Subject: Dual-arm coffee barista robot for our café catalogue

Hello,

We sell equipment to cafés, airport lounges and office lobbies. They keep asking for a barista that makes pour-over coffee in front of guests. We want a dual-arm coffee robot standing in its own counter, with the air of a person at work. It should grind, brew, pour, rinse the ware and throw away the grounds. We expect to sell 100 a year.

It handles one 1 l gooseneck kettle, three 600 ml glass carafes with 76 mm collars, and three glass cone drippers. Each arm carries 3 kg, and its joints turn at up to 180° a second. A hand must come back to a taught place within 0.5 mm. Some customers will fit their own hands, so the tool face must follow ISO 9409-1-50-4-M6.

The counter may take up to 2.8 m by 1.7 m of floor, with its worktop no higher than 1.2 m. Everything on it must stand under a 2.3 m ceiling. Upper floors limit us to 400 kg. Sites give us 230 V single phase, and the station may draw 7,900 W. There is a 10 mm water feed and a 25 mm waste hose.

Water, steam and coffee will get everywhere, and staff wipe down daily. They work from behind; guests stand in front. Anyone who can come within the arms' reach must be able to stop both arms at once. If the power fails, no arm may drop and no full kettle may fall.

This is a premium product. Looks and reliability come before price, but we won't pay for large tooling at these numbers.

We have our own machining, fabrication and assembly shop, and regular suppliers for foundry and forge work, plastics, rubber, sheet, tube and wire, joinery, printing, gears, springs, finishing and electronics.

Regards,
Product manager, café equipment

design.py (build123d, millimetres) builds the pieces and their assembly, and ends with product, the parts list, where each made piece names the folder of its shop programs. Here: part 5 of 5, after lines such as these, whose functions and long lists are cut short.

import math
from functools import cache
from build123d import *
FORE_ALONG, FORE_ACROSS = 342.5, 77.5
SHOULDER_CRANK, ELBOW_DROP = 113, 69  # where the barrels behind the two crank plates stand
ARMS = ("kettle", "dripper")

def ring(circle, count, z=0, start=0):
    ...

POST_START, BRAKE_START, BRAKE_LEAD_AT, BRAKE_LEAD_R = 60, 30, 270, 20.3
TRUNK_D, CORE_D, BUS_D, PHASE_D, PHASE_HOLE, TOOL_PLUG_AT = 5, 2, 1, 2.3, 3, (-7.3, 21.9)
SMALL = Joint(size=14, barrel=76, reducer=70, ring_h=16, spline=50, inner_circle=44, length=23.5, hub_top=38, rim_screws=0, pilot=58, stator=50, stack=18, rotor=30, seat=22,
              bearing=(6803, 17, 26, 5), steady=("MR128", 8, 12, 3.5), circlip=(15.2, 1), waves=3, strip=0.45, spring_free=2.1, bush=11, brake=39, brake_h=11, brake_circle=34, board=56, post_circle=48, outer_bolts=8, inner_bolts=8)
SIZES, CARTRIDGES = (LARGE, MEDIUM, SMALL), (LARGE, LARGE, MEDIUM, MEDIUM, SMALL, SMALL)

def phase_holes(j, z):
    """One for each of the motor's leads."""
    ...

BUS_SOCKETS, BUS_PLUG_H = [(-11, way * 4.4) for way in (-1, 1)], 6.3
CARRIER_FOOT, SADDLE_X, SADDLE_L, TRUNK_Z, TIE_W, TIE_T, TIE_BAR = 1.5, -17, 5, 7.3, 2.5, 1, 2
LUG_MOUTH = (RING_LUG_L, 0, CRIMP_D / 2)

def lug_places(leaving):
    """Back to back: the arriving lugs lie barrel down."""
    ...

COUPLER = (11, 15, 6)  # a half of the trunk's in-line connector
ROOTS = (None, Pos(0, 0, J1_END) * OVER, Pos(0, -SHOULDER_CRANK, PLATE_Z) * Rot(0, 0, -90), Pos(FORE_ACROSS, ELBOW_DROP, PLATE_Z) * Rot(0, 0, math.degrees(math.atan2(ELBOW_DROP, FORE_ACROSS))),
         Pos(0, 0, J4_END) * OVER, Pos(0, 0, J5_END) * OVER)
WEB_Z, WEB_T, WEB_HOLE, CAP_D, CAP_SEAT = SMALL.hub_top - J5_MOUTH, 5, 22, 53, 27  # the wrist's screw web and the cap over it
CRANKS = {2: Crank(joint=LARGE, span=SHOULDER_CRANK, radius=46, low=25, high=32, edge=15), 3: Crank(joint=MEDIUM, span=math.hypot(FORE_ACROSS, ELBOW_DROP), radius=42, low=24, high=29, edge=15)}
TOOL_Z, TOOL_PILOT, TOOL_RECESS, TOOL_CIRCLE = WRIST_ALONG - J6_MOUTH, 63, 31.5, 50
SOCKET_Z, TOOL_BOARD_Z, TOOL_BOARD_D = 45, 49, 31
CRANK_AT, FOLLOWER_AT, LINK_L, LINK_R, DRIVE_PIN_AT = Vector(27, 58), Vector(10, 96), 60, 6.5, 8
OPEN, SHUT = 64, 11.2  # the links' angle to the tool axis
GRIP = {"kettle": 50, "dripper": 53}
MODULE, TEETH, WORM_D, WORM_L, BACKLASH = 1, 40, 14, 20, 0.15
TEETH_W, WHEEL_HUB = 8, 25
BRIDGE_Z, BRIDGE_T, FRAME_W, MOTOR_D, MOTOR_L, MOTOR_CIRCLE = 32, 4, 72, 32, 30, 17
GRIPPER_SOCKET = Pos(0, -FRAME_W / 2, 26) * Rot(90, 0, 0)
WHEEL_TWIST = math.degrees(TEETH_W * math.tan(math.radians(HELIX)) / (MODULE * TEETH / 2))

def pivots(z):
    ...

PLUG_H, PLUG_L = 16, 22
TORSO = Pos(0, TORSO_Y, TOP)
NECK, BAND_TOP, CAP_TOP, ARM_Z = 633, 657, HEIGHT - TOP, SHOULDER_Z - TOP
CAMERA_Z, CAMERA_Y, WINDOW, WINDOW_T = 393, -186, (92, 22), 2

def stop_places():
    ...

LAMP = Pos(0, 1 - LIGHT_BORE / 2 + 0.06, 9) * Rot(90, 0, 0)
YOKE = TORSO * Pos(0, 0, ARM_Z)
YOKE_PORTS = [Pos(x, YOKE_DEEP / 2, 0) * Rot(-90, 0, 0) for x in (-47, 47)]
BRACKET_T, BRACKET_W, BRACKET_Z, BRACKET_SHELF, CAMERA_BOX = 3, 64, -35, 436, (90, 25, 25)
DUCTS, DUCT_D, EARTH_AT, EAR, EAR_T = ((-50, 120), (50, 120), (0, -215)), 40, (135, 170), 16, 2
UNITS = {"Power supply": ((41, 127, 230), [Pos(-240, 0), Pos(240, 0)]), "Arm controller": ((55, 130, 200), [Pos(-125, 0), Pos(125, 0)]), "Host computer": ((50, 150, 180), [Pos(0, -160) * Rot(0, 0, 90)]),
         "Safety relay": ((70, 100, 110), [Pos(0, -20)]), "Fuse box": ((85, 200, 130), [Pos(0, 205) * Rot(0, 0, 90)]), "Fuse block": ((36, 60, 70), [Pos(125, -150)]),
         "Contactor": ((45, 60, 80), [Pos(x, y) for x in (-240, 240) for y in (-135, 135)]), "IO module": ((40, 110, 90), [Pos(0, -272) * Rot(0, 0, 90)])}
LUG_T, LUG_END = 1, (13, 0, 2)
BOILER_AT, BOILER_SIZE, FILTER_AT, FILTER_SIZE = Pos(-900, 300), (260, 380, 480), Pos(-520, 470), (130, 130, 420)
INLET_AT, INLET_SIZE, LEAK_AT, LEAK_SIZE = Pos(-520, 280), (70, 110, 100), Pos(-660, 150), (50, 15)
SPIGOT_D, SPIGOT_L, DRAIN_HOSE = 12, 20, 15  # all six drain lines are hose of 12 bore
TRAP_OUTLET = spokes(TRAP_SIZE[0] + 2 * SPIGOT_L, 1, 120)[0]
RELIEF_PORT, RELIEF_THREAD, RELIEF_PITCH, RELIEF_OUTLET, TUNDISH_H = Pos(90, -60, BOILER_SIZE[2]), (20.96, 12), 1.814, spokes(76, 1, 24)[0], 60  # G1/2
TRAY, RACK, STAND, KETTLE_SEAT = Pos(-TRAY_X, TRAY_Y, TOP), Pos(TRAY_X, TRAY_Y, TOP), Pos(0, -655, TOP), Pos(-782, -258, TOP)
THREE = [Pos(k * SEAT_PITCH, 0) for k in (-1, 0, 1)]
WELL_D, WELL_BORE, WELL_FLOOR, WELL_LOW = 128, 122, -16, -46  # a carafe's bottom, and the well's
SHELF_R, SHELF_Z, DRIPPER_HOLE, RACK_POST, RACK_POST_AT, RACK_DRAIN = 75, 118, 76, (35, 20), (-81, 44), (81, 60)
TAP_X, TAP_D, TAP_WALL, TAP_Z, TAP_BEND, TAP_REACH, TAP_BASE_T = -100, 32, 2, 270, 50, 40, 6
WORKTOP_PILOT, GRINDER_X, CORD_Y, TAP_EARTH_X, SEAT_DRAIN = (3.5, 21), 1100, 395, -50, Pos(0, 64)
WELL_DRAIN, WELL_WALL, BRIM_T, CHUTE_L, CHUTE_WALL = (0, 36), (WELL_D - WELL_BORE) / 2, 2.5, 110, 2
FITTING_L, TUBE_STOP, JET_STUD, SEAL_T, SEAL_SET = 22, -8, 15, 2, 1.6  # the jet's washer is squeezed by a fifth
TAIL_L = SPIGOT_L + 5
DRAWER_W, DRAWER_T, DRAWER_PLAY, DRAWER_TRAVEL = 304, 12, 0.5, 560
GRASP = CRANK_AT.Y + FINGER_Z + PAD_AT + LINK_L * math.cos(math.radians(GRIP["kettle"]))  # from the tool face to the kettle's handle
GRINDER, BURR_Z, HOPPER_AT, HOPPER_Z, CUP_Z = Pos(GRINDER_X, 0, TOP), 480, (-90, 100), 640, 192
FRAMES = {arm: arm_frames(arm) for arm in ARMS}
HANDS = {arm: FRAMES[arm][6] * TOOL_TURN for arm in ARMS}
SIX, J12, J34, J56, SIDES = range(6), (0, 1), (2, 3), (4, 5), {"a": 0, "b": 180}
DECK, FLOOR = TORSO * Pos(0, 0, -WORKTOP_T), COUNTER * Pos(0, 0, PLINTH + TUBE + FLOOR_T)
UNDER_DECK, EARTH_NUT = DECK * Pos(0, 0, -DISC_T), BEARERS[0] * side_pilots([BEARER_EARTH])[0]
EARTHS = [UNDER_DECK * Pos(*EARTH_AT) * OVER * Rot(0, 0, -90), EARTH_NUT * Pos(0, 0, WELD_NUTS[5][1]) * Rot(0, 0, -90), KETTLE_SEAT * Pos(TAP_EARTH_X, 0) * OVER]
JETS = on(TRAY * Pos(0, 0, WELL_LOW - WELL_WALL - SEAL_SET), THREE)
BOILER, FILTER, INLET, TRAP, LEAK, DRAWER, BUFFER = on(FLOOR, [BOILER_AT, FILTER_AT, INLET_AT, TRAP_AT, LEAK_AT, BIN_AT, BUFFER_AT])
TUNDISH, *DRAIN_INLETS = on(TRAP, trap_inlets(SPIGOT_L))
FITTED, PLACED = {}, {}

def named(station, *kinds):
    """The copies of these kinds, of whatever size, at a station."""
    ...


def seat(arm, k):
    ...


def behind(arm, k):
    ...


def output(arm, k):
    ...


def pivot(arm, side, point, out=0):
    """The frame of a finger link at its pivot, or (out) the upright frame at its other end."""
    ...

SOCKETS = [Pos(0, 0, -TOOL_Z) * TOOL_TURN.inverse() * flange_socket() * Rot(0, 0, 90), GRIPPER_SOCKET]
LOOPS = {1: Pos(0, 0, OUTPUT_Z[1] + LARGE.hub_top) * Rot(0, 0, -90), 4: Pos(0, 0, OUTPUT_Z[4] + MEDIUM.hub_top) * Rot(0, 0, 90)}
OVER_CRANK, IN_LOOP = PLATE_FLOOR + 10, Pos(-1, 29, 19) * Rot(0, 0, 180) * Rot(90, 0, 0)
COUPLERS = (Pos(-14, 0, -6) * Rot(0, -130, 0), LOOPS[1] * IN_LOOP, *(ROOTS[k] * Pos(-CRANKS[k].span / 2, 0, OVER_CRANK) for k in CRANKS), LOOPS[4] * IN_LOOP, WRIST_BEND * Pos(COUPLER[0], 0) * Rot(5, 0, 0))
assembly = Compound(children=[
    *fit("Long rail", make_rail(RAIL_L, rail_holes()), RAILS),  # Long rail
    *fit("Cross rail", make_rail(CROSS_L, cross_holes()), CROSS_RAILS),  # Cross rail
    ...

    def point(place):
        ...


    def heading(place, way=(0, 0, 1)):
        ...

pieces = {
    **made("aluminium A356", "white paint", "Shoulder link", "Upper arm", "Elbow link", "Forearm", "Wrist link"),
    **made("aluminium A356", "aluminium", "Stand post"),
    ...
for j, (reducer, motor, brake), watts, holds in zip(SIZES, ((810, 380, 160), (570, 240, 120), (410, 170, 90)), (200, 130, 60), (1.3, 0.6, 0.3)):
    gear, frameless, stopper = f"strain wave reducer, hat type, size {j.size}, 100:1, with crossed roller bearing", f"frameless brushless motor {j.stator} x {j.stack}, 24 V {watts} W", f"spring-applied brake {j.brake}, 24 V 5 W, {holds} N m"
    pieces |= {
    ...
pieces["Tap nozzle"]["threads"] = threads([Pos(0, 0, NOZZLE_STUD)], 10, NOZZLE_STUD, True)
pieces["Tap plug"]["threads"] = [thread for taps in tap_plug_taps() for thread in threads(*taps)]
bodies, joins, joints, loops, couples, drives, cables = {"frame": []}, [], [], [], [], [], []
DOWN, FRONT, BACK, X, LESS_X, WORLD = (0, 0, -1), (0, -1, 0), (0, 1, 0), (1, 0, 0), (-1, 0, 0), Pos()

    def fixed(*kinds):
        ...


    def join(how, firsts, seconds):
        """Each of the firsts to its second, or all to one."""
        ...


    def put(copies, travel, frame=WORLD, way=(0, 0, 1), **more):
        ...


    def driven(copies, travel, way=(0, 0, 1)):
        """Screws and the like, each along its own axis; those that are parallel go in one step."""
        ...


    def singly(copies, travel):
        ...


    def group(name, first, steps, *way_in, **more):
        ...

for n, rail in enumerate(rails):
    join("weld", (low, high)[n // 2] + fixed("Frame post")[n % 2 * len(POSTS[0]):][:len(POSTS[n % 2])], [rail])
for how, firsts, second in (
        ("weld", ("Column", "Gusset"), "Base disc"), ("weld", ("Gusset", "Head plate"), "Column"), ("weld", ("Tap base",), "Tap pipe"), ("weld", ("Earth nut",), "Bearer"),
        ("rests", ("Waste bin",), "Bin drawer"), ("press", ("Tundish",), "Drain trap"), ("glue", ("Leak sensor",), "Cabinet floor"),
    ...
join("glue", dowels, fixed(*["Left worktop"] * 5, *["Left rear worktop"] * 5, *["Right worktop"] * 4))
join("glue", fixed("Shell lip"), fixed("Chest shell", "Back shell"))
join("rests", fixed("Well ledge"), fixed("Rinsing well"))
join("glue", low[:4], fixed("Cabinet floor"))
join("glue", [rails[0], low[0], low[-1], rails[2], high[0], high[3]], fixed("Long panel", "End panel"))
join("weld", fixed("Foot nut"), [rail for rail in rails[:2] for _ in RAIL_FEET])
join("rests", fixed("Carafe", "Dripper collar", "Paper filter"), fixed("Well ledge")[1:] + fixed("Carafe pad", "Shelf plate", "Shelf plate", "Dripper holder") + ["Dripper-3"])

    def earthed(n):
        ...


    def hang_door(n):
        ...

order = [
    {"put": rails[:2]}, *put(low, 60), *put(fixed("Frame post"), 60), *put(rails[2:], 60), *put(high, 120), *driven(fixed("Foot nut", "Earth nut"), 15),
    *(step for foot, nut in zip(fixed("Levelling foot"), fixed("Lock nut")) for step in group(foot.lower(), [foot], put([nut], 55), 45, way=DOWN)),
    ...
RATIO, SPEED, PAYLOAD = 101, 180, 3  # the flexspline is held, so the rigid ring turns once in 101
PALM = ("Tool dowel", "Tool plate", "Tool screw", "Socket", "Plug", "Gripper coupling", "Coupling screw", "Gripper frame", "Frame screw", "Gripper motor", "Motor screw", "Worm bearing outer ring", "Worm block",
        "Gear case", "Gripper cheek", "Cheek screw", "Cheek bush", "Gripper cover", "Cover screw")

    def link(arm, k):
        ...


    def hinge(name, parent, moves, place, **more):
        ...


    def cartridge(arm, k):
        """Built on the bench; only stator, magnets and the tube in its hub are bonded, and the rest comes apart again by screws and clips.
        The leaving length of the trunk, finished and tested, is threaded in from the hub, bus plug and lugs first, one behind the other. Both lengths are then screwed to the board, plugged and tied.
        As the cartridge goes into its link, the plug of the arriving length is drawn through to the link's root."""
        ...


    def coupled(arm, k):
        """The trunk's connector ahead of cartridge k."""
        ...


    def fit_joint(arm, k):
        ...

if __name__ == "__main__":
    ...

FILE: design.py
    def fit_gripper(arm):
        def of(*kinds, side="hand"):
            return named((arm, side), *kinds)

        at, palm, grip, worm = HANDS[arm], link(arm, 6), f"{arm} grip", f"{arm} worm"
        cheeks, bushes, screws, case = of("Gripper cheek"), of("Cheek bush"), of("Cheek screw"), of("Gear case")
        wheels, near_links, fingers = [], [], []
        bodies[palm] += of(*PALM)
        bodies[worm] = of("Worm", "Gripper motor shaft", "Worm screw", "Worm bearing inner ring")
        hinge(worm, palm, worm, at)
        drives.append({"joint": grip, "by": of("Gripper motor", "Gripper motor shaft"), "rated": 3.6, "peak": 7, "speed": 60, "brake": True})
        couples.append({"follows": worm, "drive": grip, "ratio": TEETH, "between": of("Worm") + of("Worm wheel", side="a")})
        couples.append({"follows": f"{arm} crank b", "drive": worm, "ratio": 1 / TEETH, "between": of("Worm wheel", side="b") + of("Worm")})
        join("press", of("Tool dowel"), named((arm, 5), "Tool flange"))  # m6 in H7 is a push fit, and the gripper's frame shuts it in
        join("glue", of("Worm bearing inner ring"), of("Worm"))
        join("press", of("Worm bearing outer ring"), of("Worm block"))
        join("press", bushes, [cheek for cheek in cheeks for _ in pivots(0)])
        for side in SIDES:
            crank, guide, finger = (f"{arm} {part} {side}" for part in ("crank", "guide", "finger"))
            wheel, key, drive_links, guide_links, pins, ends, knuckle = (of(kind, side=side) for kind in ("Worm wheel", "Drive pin", "Drive link", "Guide link", "Pivot pin", "Knuckle pin", "Knuckle"))
            bodies[crank], bodies[guide] = drive_links + wheel + key + [pins[0], ends[0]], guide_links + [pins[1], ends[1]]
            bodies[finger] = of("Knuckle", "Knuckle bush", "Finger", "Finger screw", "Finger pad", side=side)
            hinge(grip if side == "a" else crank, palm, crank, pivot(arm, side, CRANK_AT), range=[GRIP[arm] - OPEN, round(GRIP[arm] - SHUT, 1)])
            hinge(guide, palm, guide, pivot(arm, side, FOLLOWER_AT))
            hinge(finger, crank, finger, pivot(arm, side, CRANK_AT, True))
            loops.append({"between": [finger, guide], "at": point(pivot(arm, side, FOLLOWER_AT, True)), "axis": heading(at, X)})
            join("press", [pins[0], pins[0], ends[0], ends[0]], drive_links)
            join("press", [pins[0], *key], wheel)
            join("press", [pins[1], pins[1], ends[1], ends[1]], guide_links)
            join("press", of("Knuckle bush", side=side), knuckle)
            join("glue", of("Finger pad", side=side), of("Finger", side=side))
            near, far = (0, 1) if side == "a" else (1, 0)  # the links beside the first cheek, and beside the second
            wheels += group(f"{crank} wheel", wheel, put([pins[0], *key], 25, at, LESS_X), 32, at, LESS_X, lead=round(360 * TEETH_W / WHEEL_TWIST), at=point(pivot(arm, side, CRANK_AT)))
            near_links += group(crank, [drive_links[near]], put([ends[0]], 15, at, LESS_X), 20, at, X)
            fingers += [
                *group(guide, [guide_links[near]], put([pins[1], ends[1]], 15, at, LESS_X), 36, at, LESS_X),
                *group(finger, knuckle, [*driven(of("Knuckle bush", side=side), 15), *driven(of("Finger", side=side), 30, BACK), *driven(of("Finger screw", side=side), 20), *driven(of("Finger pad", side=side), 5, DOWN)], 36, at, LESS_X),
                *put([drive_links[far], guide_links[far]], 15, at, LESS_X)]
        order.extend([
            {"group": f"{arm} gripper", "steps": [
                {"put": of("Gripper frame")}, *driven(of("Socket")[1:], 20), *put(of("Gripper motor", "Gripper motor shaft"), 45, at, DOWN), *driven(of("Motor screw"), 15), *driven(of("Worm"), 15), *driven(of("Worm screw"), 12),
                *driven(of("Gripper coupling"), 15, DOWN), *driven(of("Frame screw"), 20), *group(f"{arm} worm bearing", of("Worm block"), put(of("Worm bearing inner ring", "Worm bearing outer ring"), 10, at, DOWN), 10, at),
                *driven(case[:1], 45), *wheels, *driven(case[1:], 45), *near_links, *group(f"{arm} first cheek", cheeks[:1], driven(bushes[:4], 10), 30, at, X), *driven(screws[:6], 15), *fingers,
                *group(f"{arm} second cheek", cheeks[1:], driven(bushes[4:], 10), 30, at, LESS_X), *driven(screws[6:], 15), *driven(of("Gripper cover"), 25), *driven(of("Cover screw"), 20)]},
            *driven(of("Tool dowel"), 10), *driven(of("Tool plate"), 15), *driven(of("Tool screw"), 20),
            {"put": [f"@{arm} gripper"], "path": [[length * v for v in heading(at, way)] for length, way in ((6, (0, 0, 1)), (100, LESS_X))]}, *singly(of("Coupling screw"), 20), *driven(of("Plug"), 60)])

    for arm in ARMS:
        order += coupled(arm, 0) + cartridge(arm, 0)
        for k in SIX:
            fit_joint(arm, k)
    fit_gripper("dripper")
    rinsers = [step for n in (1, 2, 3) for step in group(f"rinser {n}", [f"Rinsing well-{n}"], group(f"jet {n}", [f"Rinsing jet-{n}"], put([f"Jet seal-{n}"], 20), 25, way=DOWN) + put([f"Spray head-{n}"], 60), 20, way=DOWN)]
    order += [
        *put(fixed("Tray rim"), 20), *group("wells", fixed("Carafe plate"), rinsers, 100), *put(fixed("Well ledge"), 40),
        *group("rack", fixed("Drip pan"), [*put(fixed("Drain fitting"), 10, way=DOWN), *put(fixed("Rack post"), 20), *put(fixed("Drip plate"), 130), *put(fixed("Shelf rim"), 20),
                                           *driven(fixed("Rack screw", "Shelf screw"), 20), *put(fixed("Shelf plate"), 10)], 30),
        *group("brewing stand", fixed("Stand base"), [*put(fixed("Stand foot", "Carafe pad"), 20), *put(fixed("Stand post"), 20), *put(fixed("Dripper holder"), 20), *driven(fixed("Stand screw", "Holder screw"), 35)], 500, way=FRONT),
        *put(fixed("Waste chute"), 115),
        *group("tap", fixed("Tap base"), [*put(fixed("Tap pipe"), 20), *put(fixed("Kettle seat"), 40), *driven(fixed("Seat screw"), 15), *put(fixed("Tap gland", "Seat drain"), 15, way=DOWN), *earthed(3),
                                          *group("outlet", fixed("Tap plug"), driven(fixed("Tap fitting"), 10, DOWN), 120, way=X), *driven(fixed("Tap screw"), 10), *put(fixed("Tap nozzle"), 15, way=DOWN)], 25),
        *driven(fixed("Long panel", "End panel"), 30), *hang_door(1), *hang_door(2),
        {"put": fixed("Apron"), "in_place": "tied"}, *driven(fixed("Apron rivet"), 10),  # the apron comes with its rivets set
        *put(fixed("Grinder", "Grinder saddle", "Grinder barrel", "Grinder inlet", "Grinder spout", "Grinder screw", "Grinder dial", "Cup holder", "Doser", "Hopper", "Hopper lid"), 30), *put(fixed("Grounds cup"), 100, way=FRONT),
        *(step for n in (1, 2, 3) for step in put([f"Carafe-{n}", f"Carafe collar-{n}", f"Carafe band-{n}"], 150, way=FRONT if n == 3 else (0, 0, 1)))]
    fit_gripper("kettle")
    # The kettle is set on its seat while the arm stands back; the arm then comes with open fingers, and follows their arc as they close.
    order += [*put(fixed("Kettle"), 40), *(step for n in (1, 2, 3) for step in put([f"Dripper-{n}", f"Dripper collar-{n}"], 11)), *put(fixed("Paper filter"), 125)]
    bodies["drawer"] = fixed("Bin drawer", "Waste bin")
    joints.append({"name": "drawer", "type": "slide", "on": "frame", "moves": "drawer", "at": point(DRAWER), "axis": BACK, "range": [0, DRAWER_TRAVEL], "after": {"door 1": 90, "door 2": 90}})
    stops = [{"joint": "drawer", "at": at, "between": fixed("Bin drawer", "Drawer buffer")} for at in (0, DRAWER_TRAVEL)]
    bodies["kettle finger b"] += fixed("Kettle")
    join("clamp", named(("kettle", "b"), "Finger pad"), fixed("Kettle"))

    # ------------------------------------------------------------ cables and hoses
    def cable(d, finish, *stations):
        """Each station is a body, a frame, and pairs of point and direction in that frame."""
        cables.append({"d": d, "finish": finish, "through": [[body, point(frame * Pos(*p)), heading(frame, way)] for body, frame, *route in stations for p, way in route]})

    UP, BLACK, GREY, EARTH, HOSE = (0, 0, 1), "black rubber", "grey rubber", "green rubber", "white plastic"

    def hop(d, finish, frame, start, end, turn):
        """From the free end of one unit to that of another, by way of the height turn."""
        way, out = (end[0] - start[0], end[1] - start[1], 0), turn - start[2]
        cable(d, finish, ("frame", frame, (start, (0, 0, out)), ((start[0] + way[0] / 2, start[1] + way[1] / 2, turn), way), (end, (0, 0, -out))))

    def ducted(start, duct, dx, turn):
        """From a hanging unit, round in a drip loop and up through a grommet."""
        x, y = DUCTS[duct][0] + dx, DUCTS[duct][1]
        return "frame", UNDER_DECK, (start, DOWN), (((start[0] + x) / 2, (start[1] + y) / 2, turn), (x - start[0], y - start[1], 0)), ((x, y, start[2]), UP), ((x, y, 40), UP)

    def lug(n, way):
        return "frame", EARTHS[n], (LUG_END, way)

    def about_coupler(k):
        """A frame in link k, and the trunk's way in it from the hub to the coupler's socket, and on from its plug."""
        if k in CRANKS:
            span = CRANKS[k].span
            return ROOTS[k], [((-span, 0, -1), UP), ((18 - span, 0, OVER_CRANK), X)], [((-18, 0, OVER_CRANK), X), ((0, 0, -1), DOWN)]
        if k in LOOPS:  # the loop spreads the twist of J1 and J4, and lets the link come off far enough to unplug it
            return LOOPS[k], [((0, 0, 1), UP), ((14, -1, 17), (1, 0, 0.2)), ((29, 14, 19), BACK), ((14, 29, 19), LESS_X)], [((-31, 14, 22), (-0.2, -1, 0.3)), ((-16, -8, 27), (1, -0.2, 0.1))]
        return WORLD, [((0, 0, WEB_Z + 1), UP)] * bool(k), []

    def wire_board(body, back, leaves):
        """The cores and the bus pair, from where each length's braid ends to their lugs and sockets."""
        for way, arriving, leaving in zip((1, -1), lug_places(False), lug_places(True)):
            colour = "red rubber" if way > 0 else BLACK
            cable(CORE_D, colour, (body, back, ((ARRIVES[0], -1.5 * way, TRUNK_Z), (1, -0.6 * way, 0.3)), ((-4.6, 4.3 * way, 7.5), (0, way, -0.3))), (body, back * arriving, (LUG_MOUTH, LESS_X)))
            if leaves:
                cable(CORE_D, colour, (body, back * leaving, (LUG_MOUTH, X)), (body, back, ((-5.4, 4.3 * way, 9.1), (1, -0.7 * way, 0.1)), (LEAVES, DOWN)))
        cable(BUS_D, "yellow rubber", (body, back, ((ARRIVES[0], 2, TRUNK_Z), X), ((-7.8, 2, 9), (1, 0, 0.1)), ((-4.6, -1.2, 9.4), FRONT), ((-7.8, BUS_SOCKETS[0][1], 9.5), LESS_X), ((*BUS_SOCKETS[0], BUS_PLUG_H), DOWN), ((*BUS_SOCKETS[0], 0), DOWN)))
        if leaves:
            cable(BUS_D, "yellow rubber", (body, back, ((*BUS_SOCKETS[1], 0), UP), ((*BUS_SOCKETS[1], BUS_PLUG_H), UP), ((-6.5, 1.5, 10.4), (1, -0.5, 0)), (LEAVES, DOWN)))

    ARRIVES, LEAVES = (SADDLE_X + SADDLE_L / 2, 0, TRUNK_Z), (0, 0, CARRIER_FOOT + TIE_W / 2)
    # The trunk's way on through each link, to the next cartridge's board.
    WAYS = ((((-34, 0, 24.5), UP),), (((0, -38, -42), UP),), (((0, -113, 34), DOWN), ((0, -158, -10), (0, -1, -0.3)), ((16, -238, -32), (0.4, -1, -0.1))), (((FORE_ACROSS, ELBOW_DROP, 62), DOWN), ((FORE_ACROSS, 55, 28), DOWN)),
            (((0, 28, -123), (0, 1, 0.6)), ((0, 63, -92), (0, 0.8, 1)), ((0, 80, -42), (0, 0.15, 1))), (((58, -24.4, 17.4), (1, -0.15, -0.85)),))
    for arm, side in zip(ARMS, (-1, 1)):
        supply, controller, port = (places[side > 0].position.X for places in (UNITS["Power supply"][1], UNITS["Arm controller"][1], YOKE_PORTS))
        trunk = [ducted((controller, 30, -200), side > 0, 0, -255), ("frame", DECK, ((port, 100, 470), UP)), ("frame", YOKE, ((port, 64, 0), FRONT), ((port, 33, 0), FRONT))]
        for k, j in enumerate(CARTRIDGES):
            body, own, at, back, (frame, before, after) = link(arm, k), FRAMES[arm][k], seat(arm, k), behind(arm, k), about_coupler(k)
            cable(TRUNK_D, GREY, *trunk, (body, own * frame, *before), (body, own * COUPLERS[k], ((-COUPLER[0], 0, 0), X)))
            cable(TRUNK_D, GREY, (body, own * COUPLERS[k], ((COUPLER[0], 0, 0), X)), (body, own * frame, *after), (body, own, *WAYS[k]), (body, back, ((SADDLE_X - TIE_W / 2, 0, TRUNK_Z), X), (ARRIVES, X)))
            wire_board(body, back, k + 1 in SIX)
            trunk = [(body, back, (LEAVES, DOWN))]
            for hole, colour in zip(phase_holes(j, 0), ("red rubber", "yellow rubber", BLACK)):
                cable(PHASE_D, colour, (body, at * hole, ((0, 0, j.board_z), UP), ((0, 0, j.stator_z), UP)))
            cable(1.6, "blue rubber", (body, at * Rot(0, 0, BRAKE_LEAD_AT), ((BRAKE_LEAD_R, 0, j.board_z), UP), ((BRAKE_LEAD_R, 0, j.brake_z), UP)))
        palm, (x, y) = link(arm, 6), TOOL_PLUG_AT
        cable(2.5, GREY, (body, back, ((x, y, 0), UP), ((x / 2, y / 2, 13), (-x, -y, 0)), (LEAVES, DOWN)),
              (palm, output(arm, 5), ((0, 0, SMALL.hub_top), UP), ((0, 0, TOOL_BOARD_Z), UP)))  # the tool lead
        cable(2, GREY, (palm, HANDS[arm] * Pos(0, 0, -TOOL_Z), ((0, -5, TOOL_BOARD_Z), (0, -1, -1)), ((0, -15, SOCKET_Z), FRONT), ((0, 6 - SMALL.barrel / 2, SOCKET_Z), FRONT)))
        cable(4.5, BLACK, (palm, HANDS[arm] * SOCKETS[0], ((PLUG_L, 0, PLUG_H), X), ((PLUG_L + 20, 0, PLUG_H), X)), (palm, HANDS[arm], ((PLUG_L + 40, -53, 6), UP)),
              (palm, HANDS[arm] * SOCKETS[1], ((PLUG_L + 20, 0, PLUG_H), LESS_X), ((PLUG_L, 0, PLUG_H), LESS_X)))
        for core, colour in zip(ring(2, 4), ("red rubber", BLACK, "blue rubber", "yellow rubber")):
            cable(1, colour, (palm, HANDS[arm] * GRIPPER_SOCKET * core, ((0, 0, -5), DOWN), ((0, 0, (MOTOR_D - FRAME_W) / 2), DOWN)))
        hop(7, BLACK, UNDER_DECK, (side * 85, 190, -130), (supply, 45, -230), -310)
        hop(6, "red rubber", UNDER_DECK, (supply, -25, -230), (supply, -155, -80), -290)
        hop(6, "red rubber", UNDER_DECK, (supply + side * 14, -125, -80), (supply + side * 14, 125, -80), -340)
        hop(6, "red rubber", UNDER_DECK, (supply, 150, -80), (controller, 0, -200), -280)
        for way in (-1, 1):
            hop(4, "yellow rubber", UNDER_DECK, (side * 22, 20 * way - 30, -110), (supply - side * 14, way * 120, -80), -320)  # coil and mirror contact
        hop(5, "blue rubber", UNDER_DECK, (controller, -50, -200), (side * 45, -160, -180), -250)
        cable(4, "yellow rubber", ducted((side * 22, 20, -110), side > 0, -side * 9, -160), ("frame", DECK, ((side * 125, 150, 130), (side, 0, 0))), ("frame", TORSO * stop_places()[side < 0], ((side * 15, 0, -27), (-side, 0, 0))))
    hop(6, "red rubber", UNDER_DECK, (230, -50, -230), (135, -150, -70), -290)
    for start, end, turn in (((118, -150, -70), (65, -160, -180), -220), ((118, -128, -70), (10, -62, -110), -170), ((118, -172, -70), (45, -272, -90), -150)):
        hop(4, "red rubber", UNDER_DECK, start, end, turn)  # from the fuse block
    cable(4, BLACK, ducted((20, -160, -180), 2, 6, -210), ("frame", TORSO, ((62, CAMERA_Y + 19, CAMERA_Z - 17), UP), ((CAMERA_BOX[0] / 2, CAMERA_Y + 19, CAMERA_Z), LESS_X)))
    for x, colour in ((-1, "red rubber"), (1, BLACK)):
        cable(1.4, colour, ducted((x - 20, -160, -180), 2, x - 6, -210), ("frame", TORSO, ((x - 55, -90, 430), UP), ((x - 30, -75, 555), UP), ((x, -38, NECK - 8), UP)), ("frame", TORSO * Pos(0, 0, NECK) * LAMP, ((x, 0, -4), UP)))
    hop(4, BLACK, UNDER_DECK, (-60, -170, -180), (-45, -265, -90), -230)
    hop(4, GREY, UNDER_DECK, (0, -60, -110), (0, -265, -90), -290)
    hop(4, GREY, UNDER_DECK, (32, -265, -90), (32, 180, -130), -390)  # to the coil of the grinder's contactor
    for x, turn, unit, end in ((-30, -340, BOILER, (80, 100, BOILER_SIZE[2])), (-20, -355, INLET, (0, 35, INLET_SIZE[2])), (-10, -370, LEAK, (0, 0, LEAK_SIZE[1]))):
        cable(4, GREY, ("frame", UNDER_DECK, ((x, -280, -90), DOWN), ((-150, -220, turn), (-1, 0.6, 0))), ("frame", unit, ((*end[:2], 500), DOWN), (end, DOWN)))
    cable(14, BLACK, ("frame", WORLD, ((500, 700, 7), FRONT), ((500, 440, 7), FRONT), ((480, 320, 140), UP), ((470, 320, 480), UP), ((250, 300, 640), LESS_X)), ("frame", UNDER_DECK, ((20, 225, -250), UP), ((20, 225, -130), UP)))
    cable(12, BLACK, ("frame", UNDER_DECK, ((-50, 225, -130), DOWN), ((-220, 215, -330), LESS_X)), ("frame", BOILER, ((220, 150, 620), LESS_X), ((80, 150, BOILER_SIZE[2]), DOWN)))
    for d, finish, x, start in ((8, BLACK, 7, (55, 225, -130)), (4, GREY, -7, (20, -280, -90))):
        cable(d, finish, ("frame", UNDER_DECK, (start, DOWN), ((240, start[1], -350), X)), ("frame", GRINDER, ((x, CORD_Y, -110), UP), ((x, CORD_Y, 15), UP), ((x, 336, 70), FRONT)))
    cable(4, EARTH, ("frame", UNDER_DECK, ((50, 175, -130), DOWN), ((135, 230, -110), UP)), lug(0, LESS_X))
    cable(4, EARTH, ("frame", UNDER_DECK, ((-85, 235, -130), DOWN), ((-120, 300, -180), (-1, 2, 0))), lug(1, LESS_X))
    cable(4, EARTH, ("frame", UNDER_DECK, ((-50, 175, -130), DOWN), ((-260, 120, -350), (-1, -0.4, 0))), ("frame", KETTLE_SEAT, ((TAP_EARTH_X + 10, 0, -70), UP)), ("frame", EARTHS[2], ((10, 0, 4), DOWN)))
    cable(10, HOSE, ("frame", WORLD, ((-400, 700, 5), FRONT), ((-400, 470, 5), FRONT), ((-400, 405, 70), UP), ((-400, 405, 200), UP)), ("frame", INLET, ((60, 90, 230), (-0.3, -1, 0)), ((18, -30, INLET_SIZE[2]), DOWN)))
    hop(10, HOSE, WORLD, point(INLET * Pos(-18, -30, INLET_SIZE[2])), point(FILTER * Pos(30, 0, FILTER_SIZE[2])), 640)
    hop(10, HOSE, WORLD, point(FILTER * Pos(-30, 0, FILTER_SIZE[2])), point(BOILER * Pos(0, 150, BOILER_SIZE[2])), 700)
    cable(6, HOSE, ("frame", BOILER, ((-60, -140, BOILER_SIZE[2]), UP)), ("frame", KETTLE_SEAT, ((TAP_X, 0, -70), UP), ((TAP_X, 0, 20), UP), ((TAP_X + 8, 0, TAP_Z - 22), UP)),
          ("frame", PLACED["Tap fitting-1"], ((0, 0, -FITTING_L), UP), ((0, 0, TUBE_STOP), UP)))
    for n, jet in enumerate(JETS):
        cable(10, HOSE, ("frame", BOILER, ((40 * n - 20, -140, BOILER_SIZE[2]), UP)), ("frame", jet, ((0, 0, -60), UP), ((0, 0, TUBE_STOP), UP)))
    # Each drain hose falls all the way to the trap; the drip pan's passes in front of the chute.
    wells = [TRAY * p * Pos(*WELL_DRAIN, WELL_LOW - 22) for p in THREE]
    drains = [(KETTLE_SEAT * SEAT_DRAIN * Pos(0, 0, -TAIL_L), []), *((well, []) for well in wells), (RACK * Pos(*RACK_DRAIN, -TAIL_L), [((0, -620, 800), (-1, 0, -0.2)), ((-200, -400, 700), (0, 1, -0.25))])]
    for (drain, way), inlet in zip(drains, DRAIN_INLETS):
        cable(DRAIN_HOSE, HOSE, ("frame", drain, ((0, 0, 0), DOWN), ((0, 0, -50), DOWN)), ("frame", WORLD, *way), ("frame", inlet, ((0, 0, 70), DOWN), ((0, 0, 0), DOWN)))
    cable(DRAIN_HOSE, HOSE, ("frame", BOILER * RELIEF_PORT * RELIEF_OUTLET, ((0, 0, 0), UP)), ("frame", WORLD, ((-430, 110, 570), (1, 0.8, -0.15))), ("frame", TUNDISH, ((0, 0, TUNDISH_H), DOWN)))
    x = TRAP.position.X
    cable(30, GREY, ("frame", TRAP * TRAP_OUTLET, ((0, 0, 0), UP)), ("frame", WORLD, ((x, 403, 144), DOWN), ((x, 403, 106), DOWN), ((x, 494, 15), BACK), ((x, 700, 15), BACK)))  # to the building's drain

    AT_REST = (0,) * 6
    LIFTED, CLEAR, CARRIED, POISED = (0.9, -11.8, 8.6, -0.4, -2.7, -2.1), (15.5, -0.3, 23.3, 6.8, 26.2, -3.2), (59.4, -22.5, 32.7, -31.5, -16.8, -71), (79.6, 17.6, 10.6, -23.6, -30.8, -88.7)
    POUR = ((92, 25.6, 7.5, -13.1, -25.5, -132.1), (93, 32.7, 1.9, -12.2, -24, -135.5), (94.9, 36.8, 3.1, -10.5, -18.6, -138.6), (96.7, 33.1, 7.1, -9, -18.1, -141.4))
    DRAWN_BACK, OVER_RACK, BEHIND_RACK, AT_RACK = (3, -15, 14.3, 5.2, 0.9, -3.7), (30.2, -49, 10.4, 38.8, 19.4, -49.6), (41.4, -29.6, 0, 32, 34.1, -40.5), (27.1, -17.2, -16, 27.4, 20, -38.1)
    show = [{"move": {**{f"{arm} J{k + 1}": pose[k] for arm, pose in zip(ARMS, poses) for k in SIX}, "dripper grip": grip}, "seconds": seconds} for *poses, grip, seconds in (
        (LIFTED, DRAWN_BACK, -8, 0.4), (CLEAR, DRAWN_BACK, 25, 0.4), (CARRIED, OVER_RACK, 25, 0.6), (POISED, BEHIND_RACK, -8, 0.6), (POUR[0], AT_RACK, -8, 0.6), (POUR[1], AT_RACK, 0, 0.3), (POUR[2], AT_RACK, 4.5, 0.3),
        (POUR[3], AT_RACK, 0, 0.3), (POUR[0], AT_RACK, -8, 0.3), (POISED, BEHIND_RACK, -8, 0.5), (CARRIED, OVER_RACK, -8, 0.5), (CLEAR, DRAWN_BACK, -8, 0.6), (LIFTED, AT_REST, -8, 0.4), (AT_REST, AT_REST, 0, 0.4))]

    product = {
        "name": "Dual-arm pour-over coffee robot",
        "yearly": 100,
        "pieces": pieces,
        "bodies": bodies,
        "joins": joins,
        "joints": joints,
        "stops": stops,
        "loops": loops,
        "couples": couples,
        "drives": drives,
        "tools": [{"on": named((arm, "hand"), "Gripper frame")[0], "at": point(HANDS[arm] * Pos(0, 0, GRASP)), "payload_kg": PAYLOAD} for arm in ARMS],
        # Mains, 230 V 40 A: cord (3 x 6 mm2) > fuse box (main switch, 30 mA residual current breaker) > boiler at 25 A, grinder at 10 A through its contactor, both supplies at 10 A.
        # The earth bar has a wire each to the torso's frame, the counter's frame and the tap; boiler, grinder and supplies are earthed by their cords.
        # 24 V 21 A for each arm: supply > two contactors in series > arm controller (fused at 16 A) > trunk (2 x 1.5 mm2 and an RS-485 pair) through the hollow joints to all six boards.
        # Trunk and tool lead are loose, fine-stranded PTFE cores in a braid: a full turn of J1, J4 or J6 stretches them by about 0.1%. Both are tied to the carriers, the tool lead over a sleeve.
        # At each drive board the current for the further joints passes from lug to lug under one screw, and the bus through two keyed two-pole plugs, 3 wide. J1 or J2 draws 11 A at rated torque and full speed.
        # Its bridge feeds the motor (9, 6 or 3 A rated, twice that at peak) by three leads, and its switch the brake (0.2 A); both encoders' sensors sit on the board.
        # The board counts its joint's turns and stores the count as the rail falls; without power the brake holds the joint.
        # J6's board feeds the tool lead (4 x AWG 28, fused there at 1 A) > tool board > flange's socket > black loop > gripper's motor with its driver.
        # At the tool board the tool lead has a plug of four ways and the socket's lead one of five, so that they can't be swapped.
        # The wrist's cast wall behind J6's board is lined with self-adhesive polyimide film, since the terminals' live screws come close to it.
        # Ahead of the contactors, the fuse block feeds the host (4 A), the safety relay (2 A) and the IO module (2 A).
        # The host commands the controllers by Ethernet and the IO module by USB, and powers camera and lamp by USB (5 V 0.9 A; 150 ohms in the lamp's lead).
        # The IO module's outputs work the inlet valve, the boiler's four valves, the grinder's contactor in the fuse box and the doser; it reads the flow meter and the leak sensor, which shuts the inlet valve.
        # Both stop buttons lie in the safety relay's two channels. Either drops the arms' four contactors, so that all brakes close, and cuts the IO module's outputs; a welded contactor's mirror contact blocks the restart.
        # Water: feed > inlet valve > filter > boiler > hot tap and cold rinsers; wells, drip pan and kettle seat > trap > waste hose. The kettle is tipped out over a well, then filled by the flow meter's count.
        # The regulator gives 2 bar; as the boiler heats, its relief valve opens at 3 bar > tundish > trap.
        "cables": cables,
        "order": order,
        "show": show,
        "spec": {"grams": 310000, "volts": 230, "watts": 7900},
    }
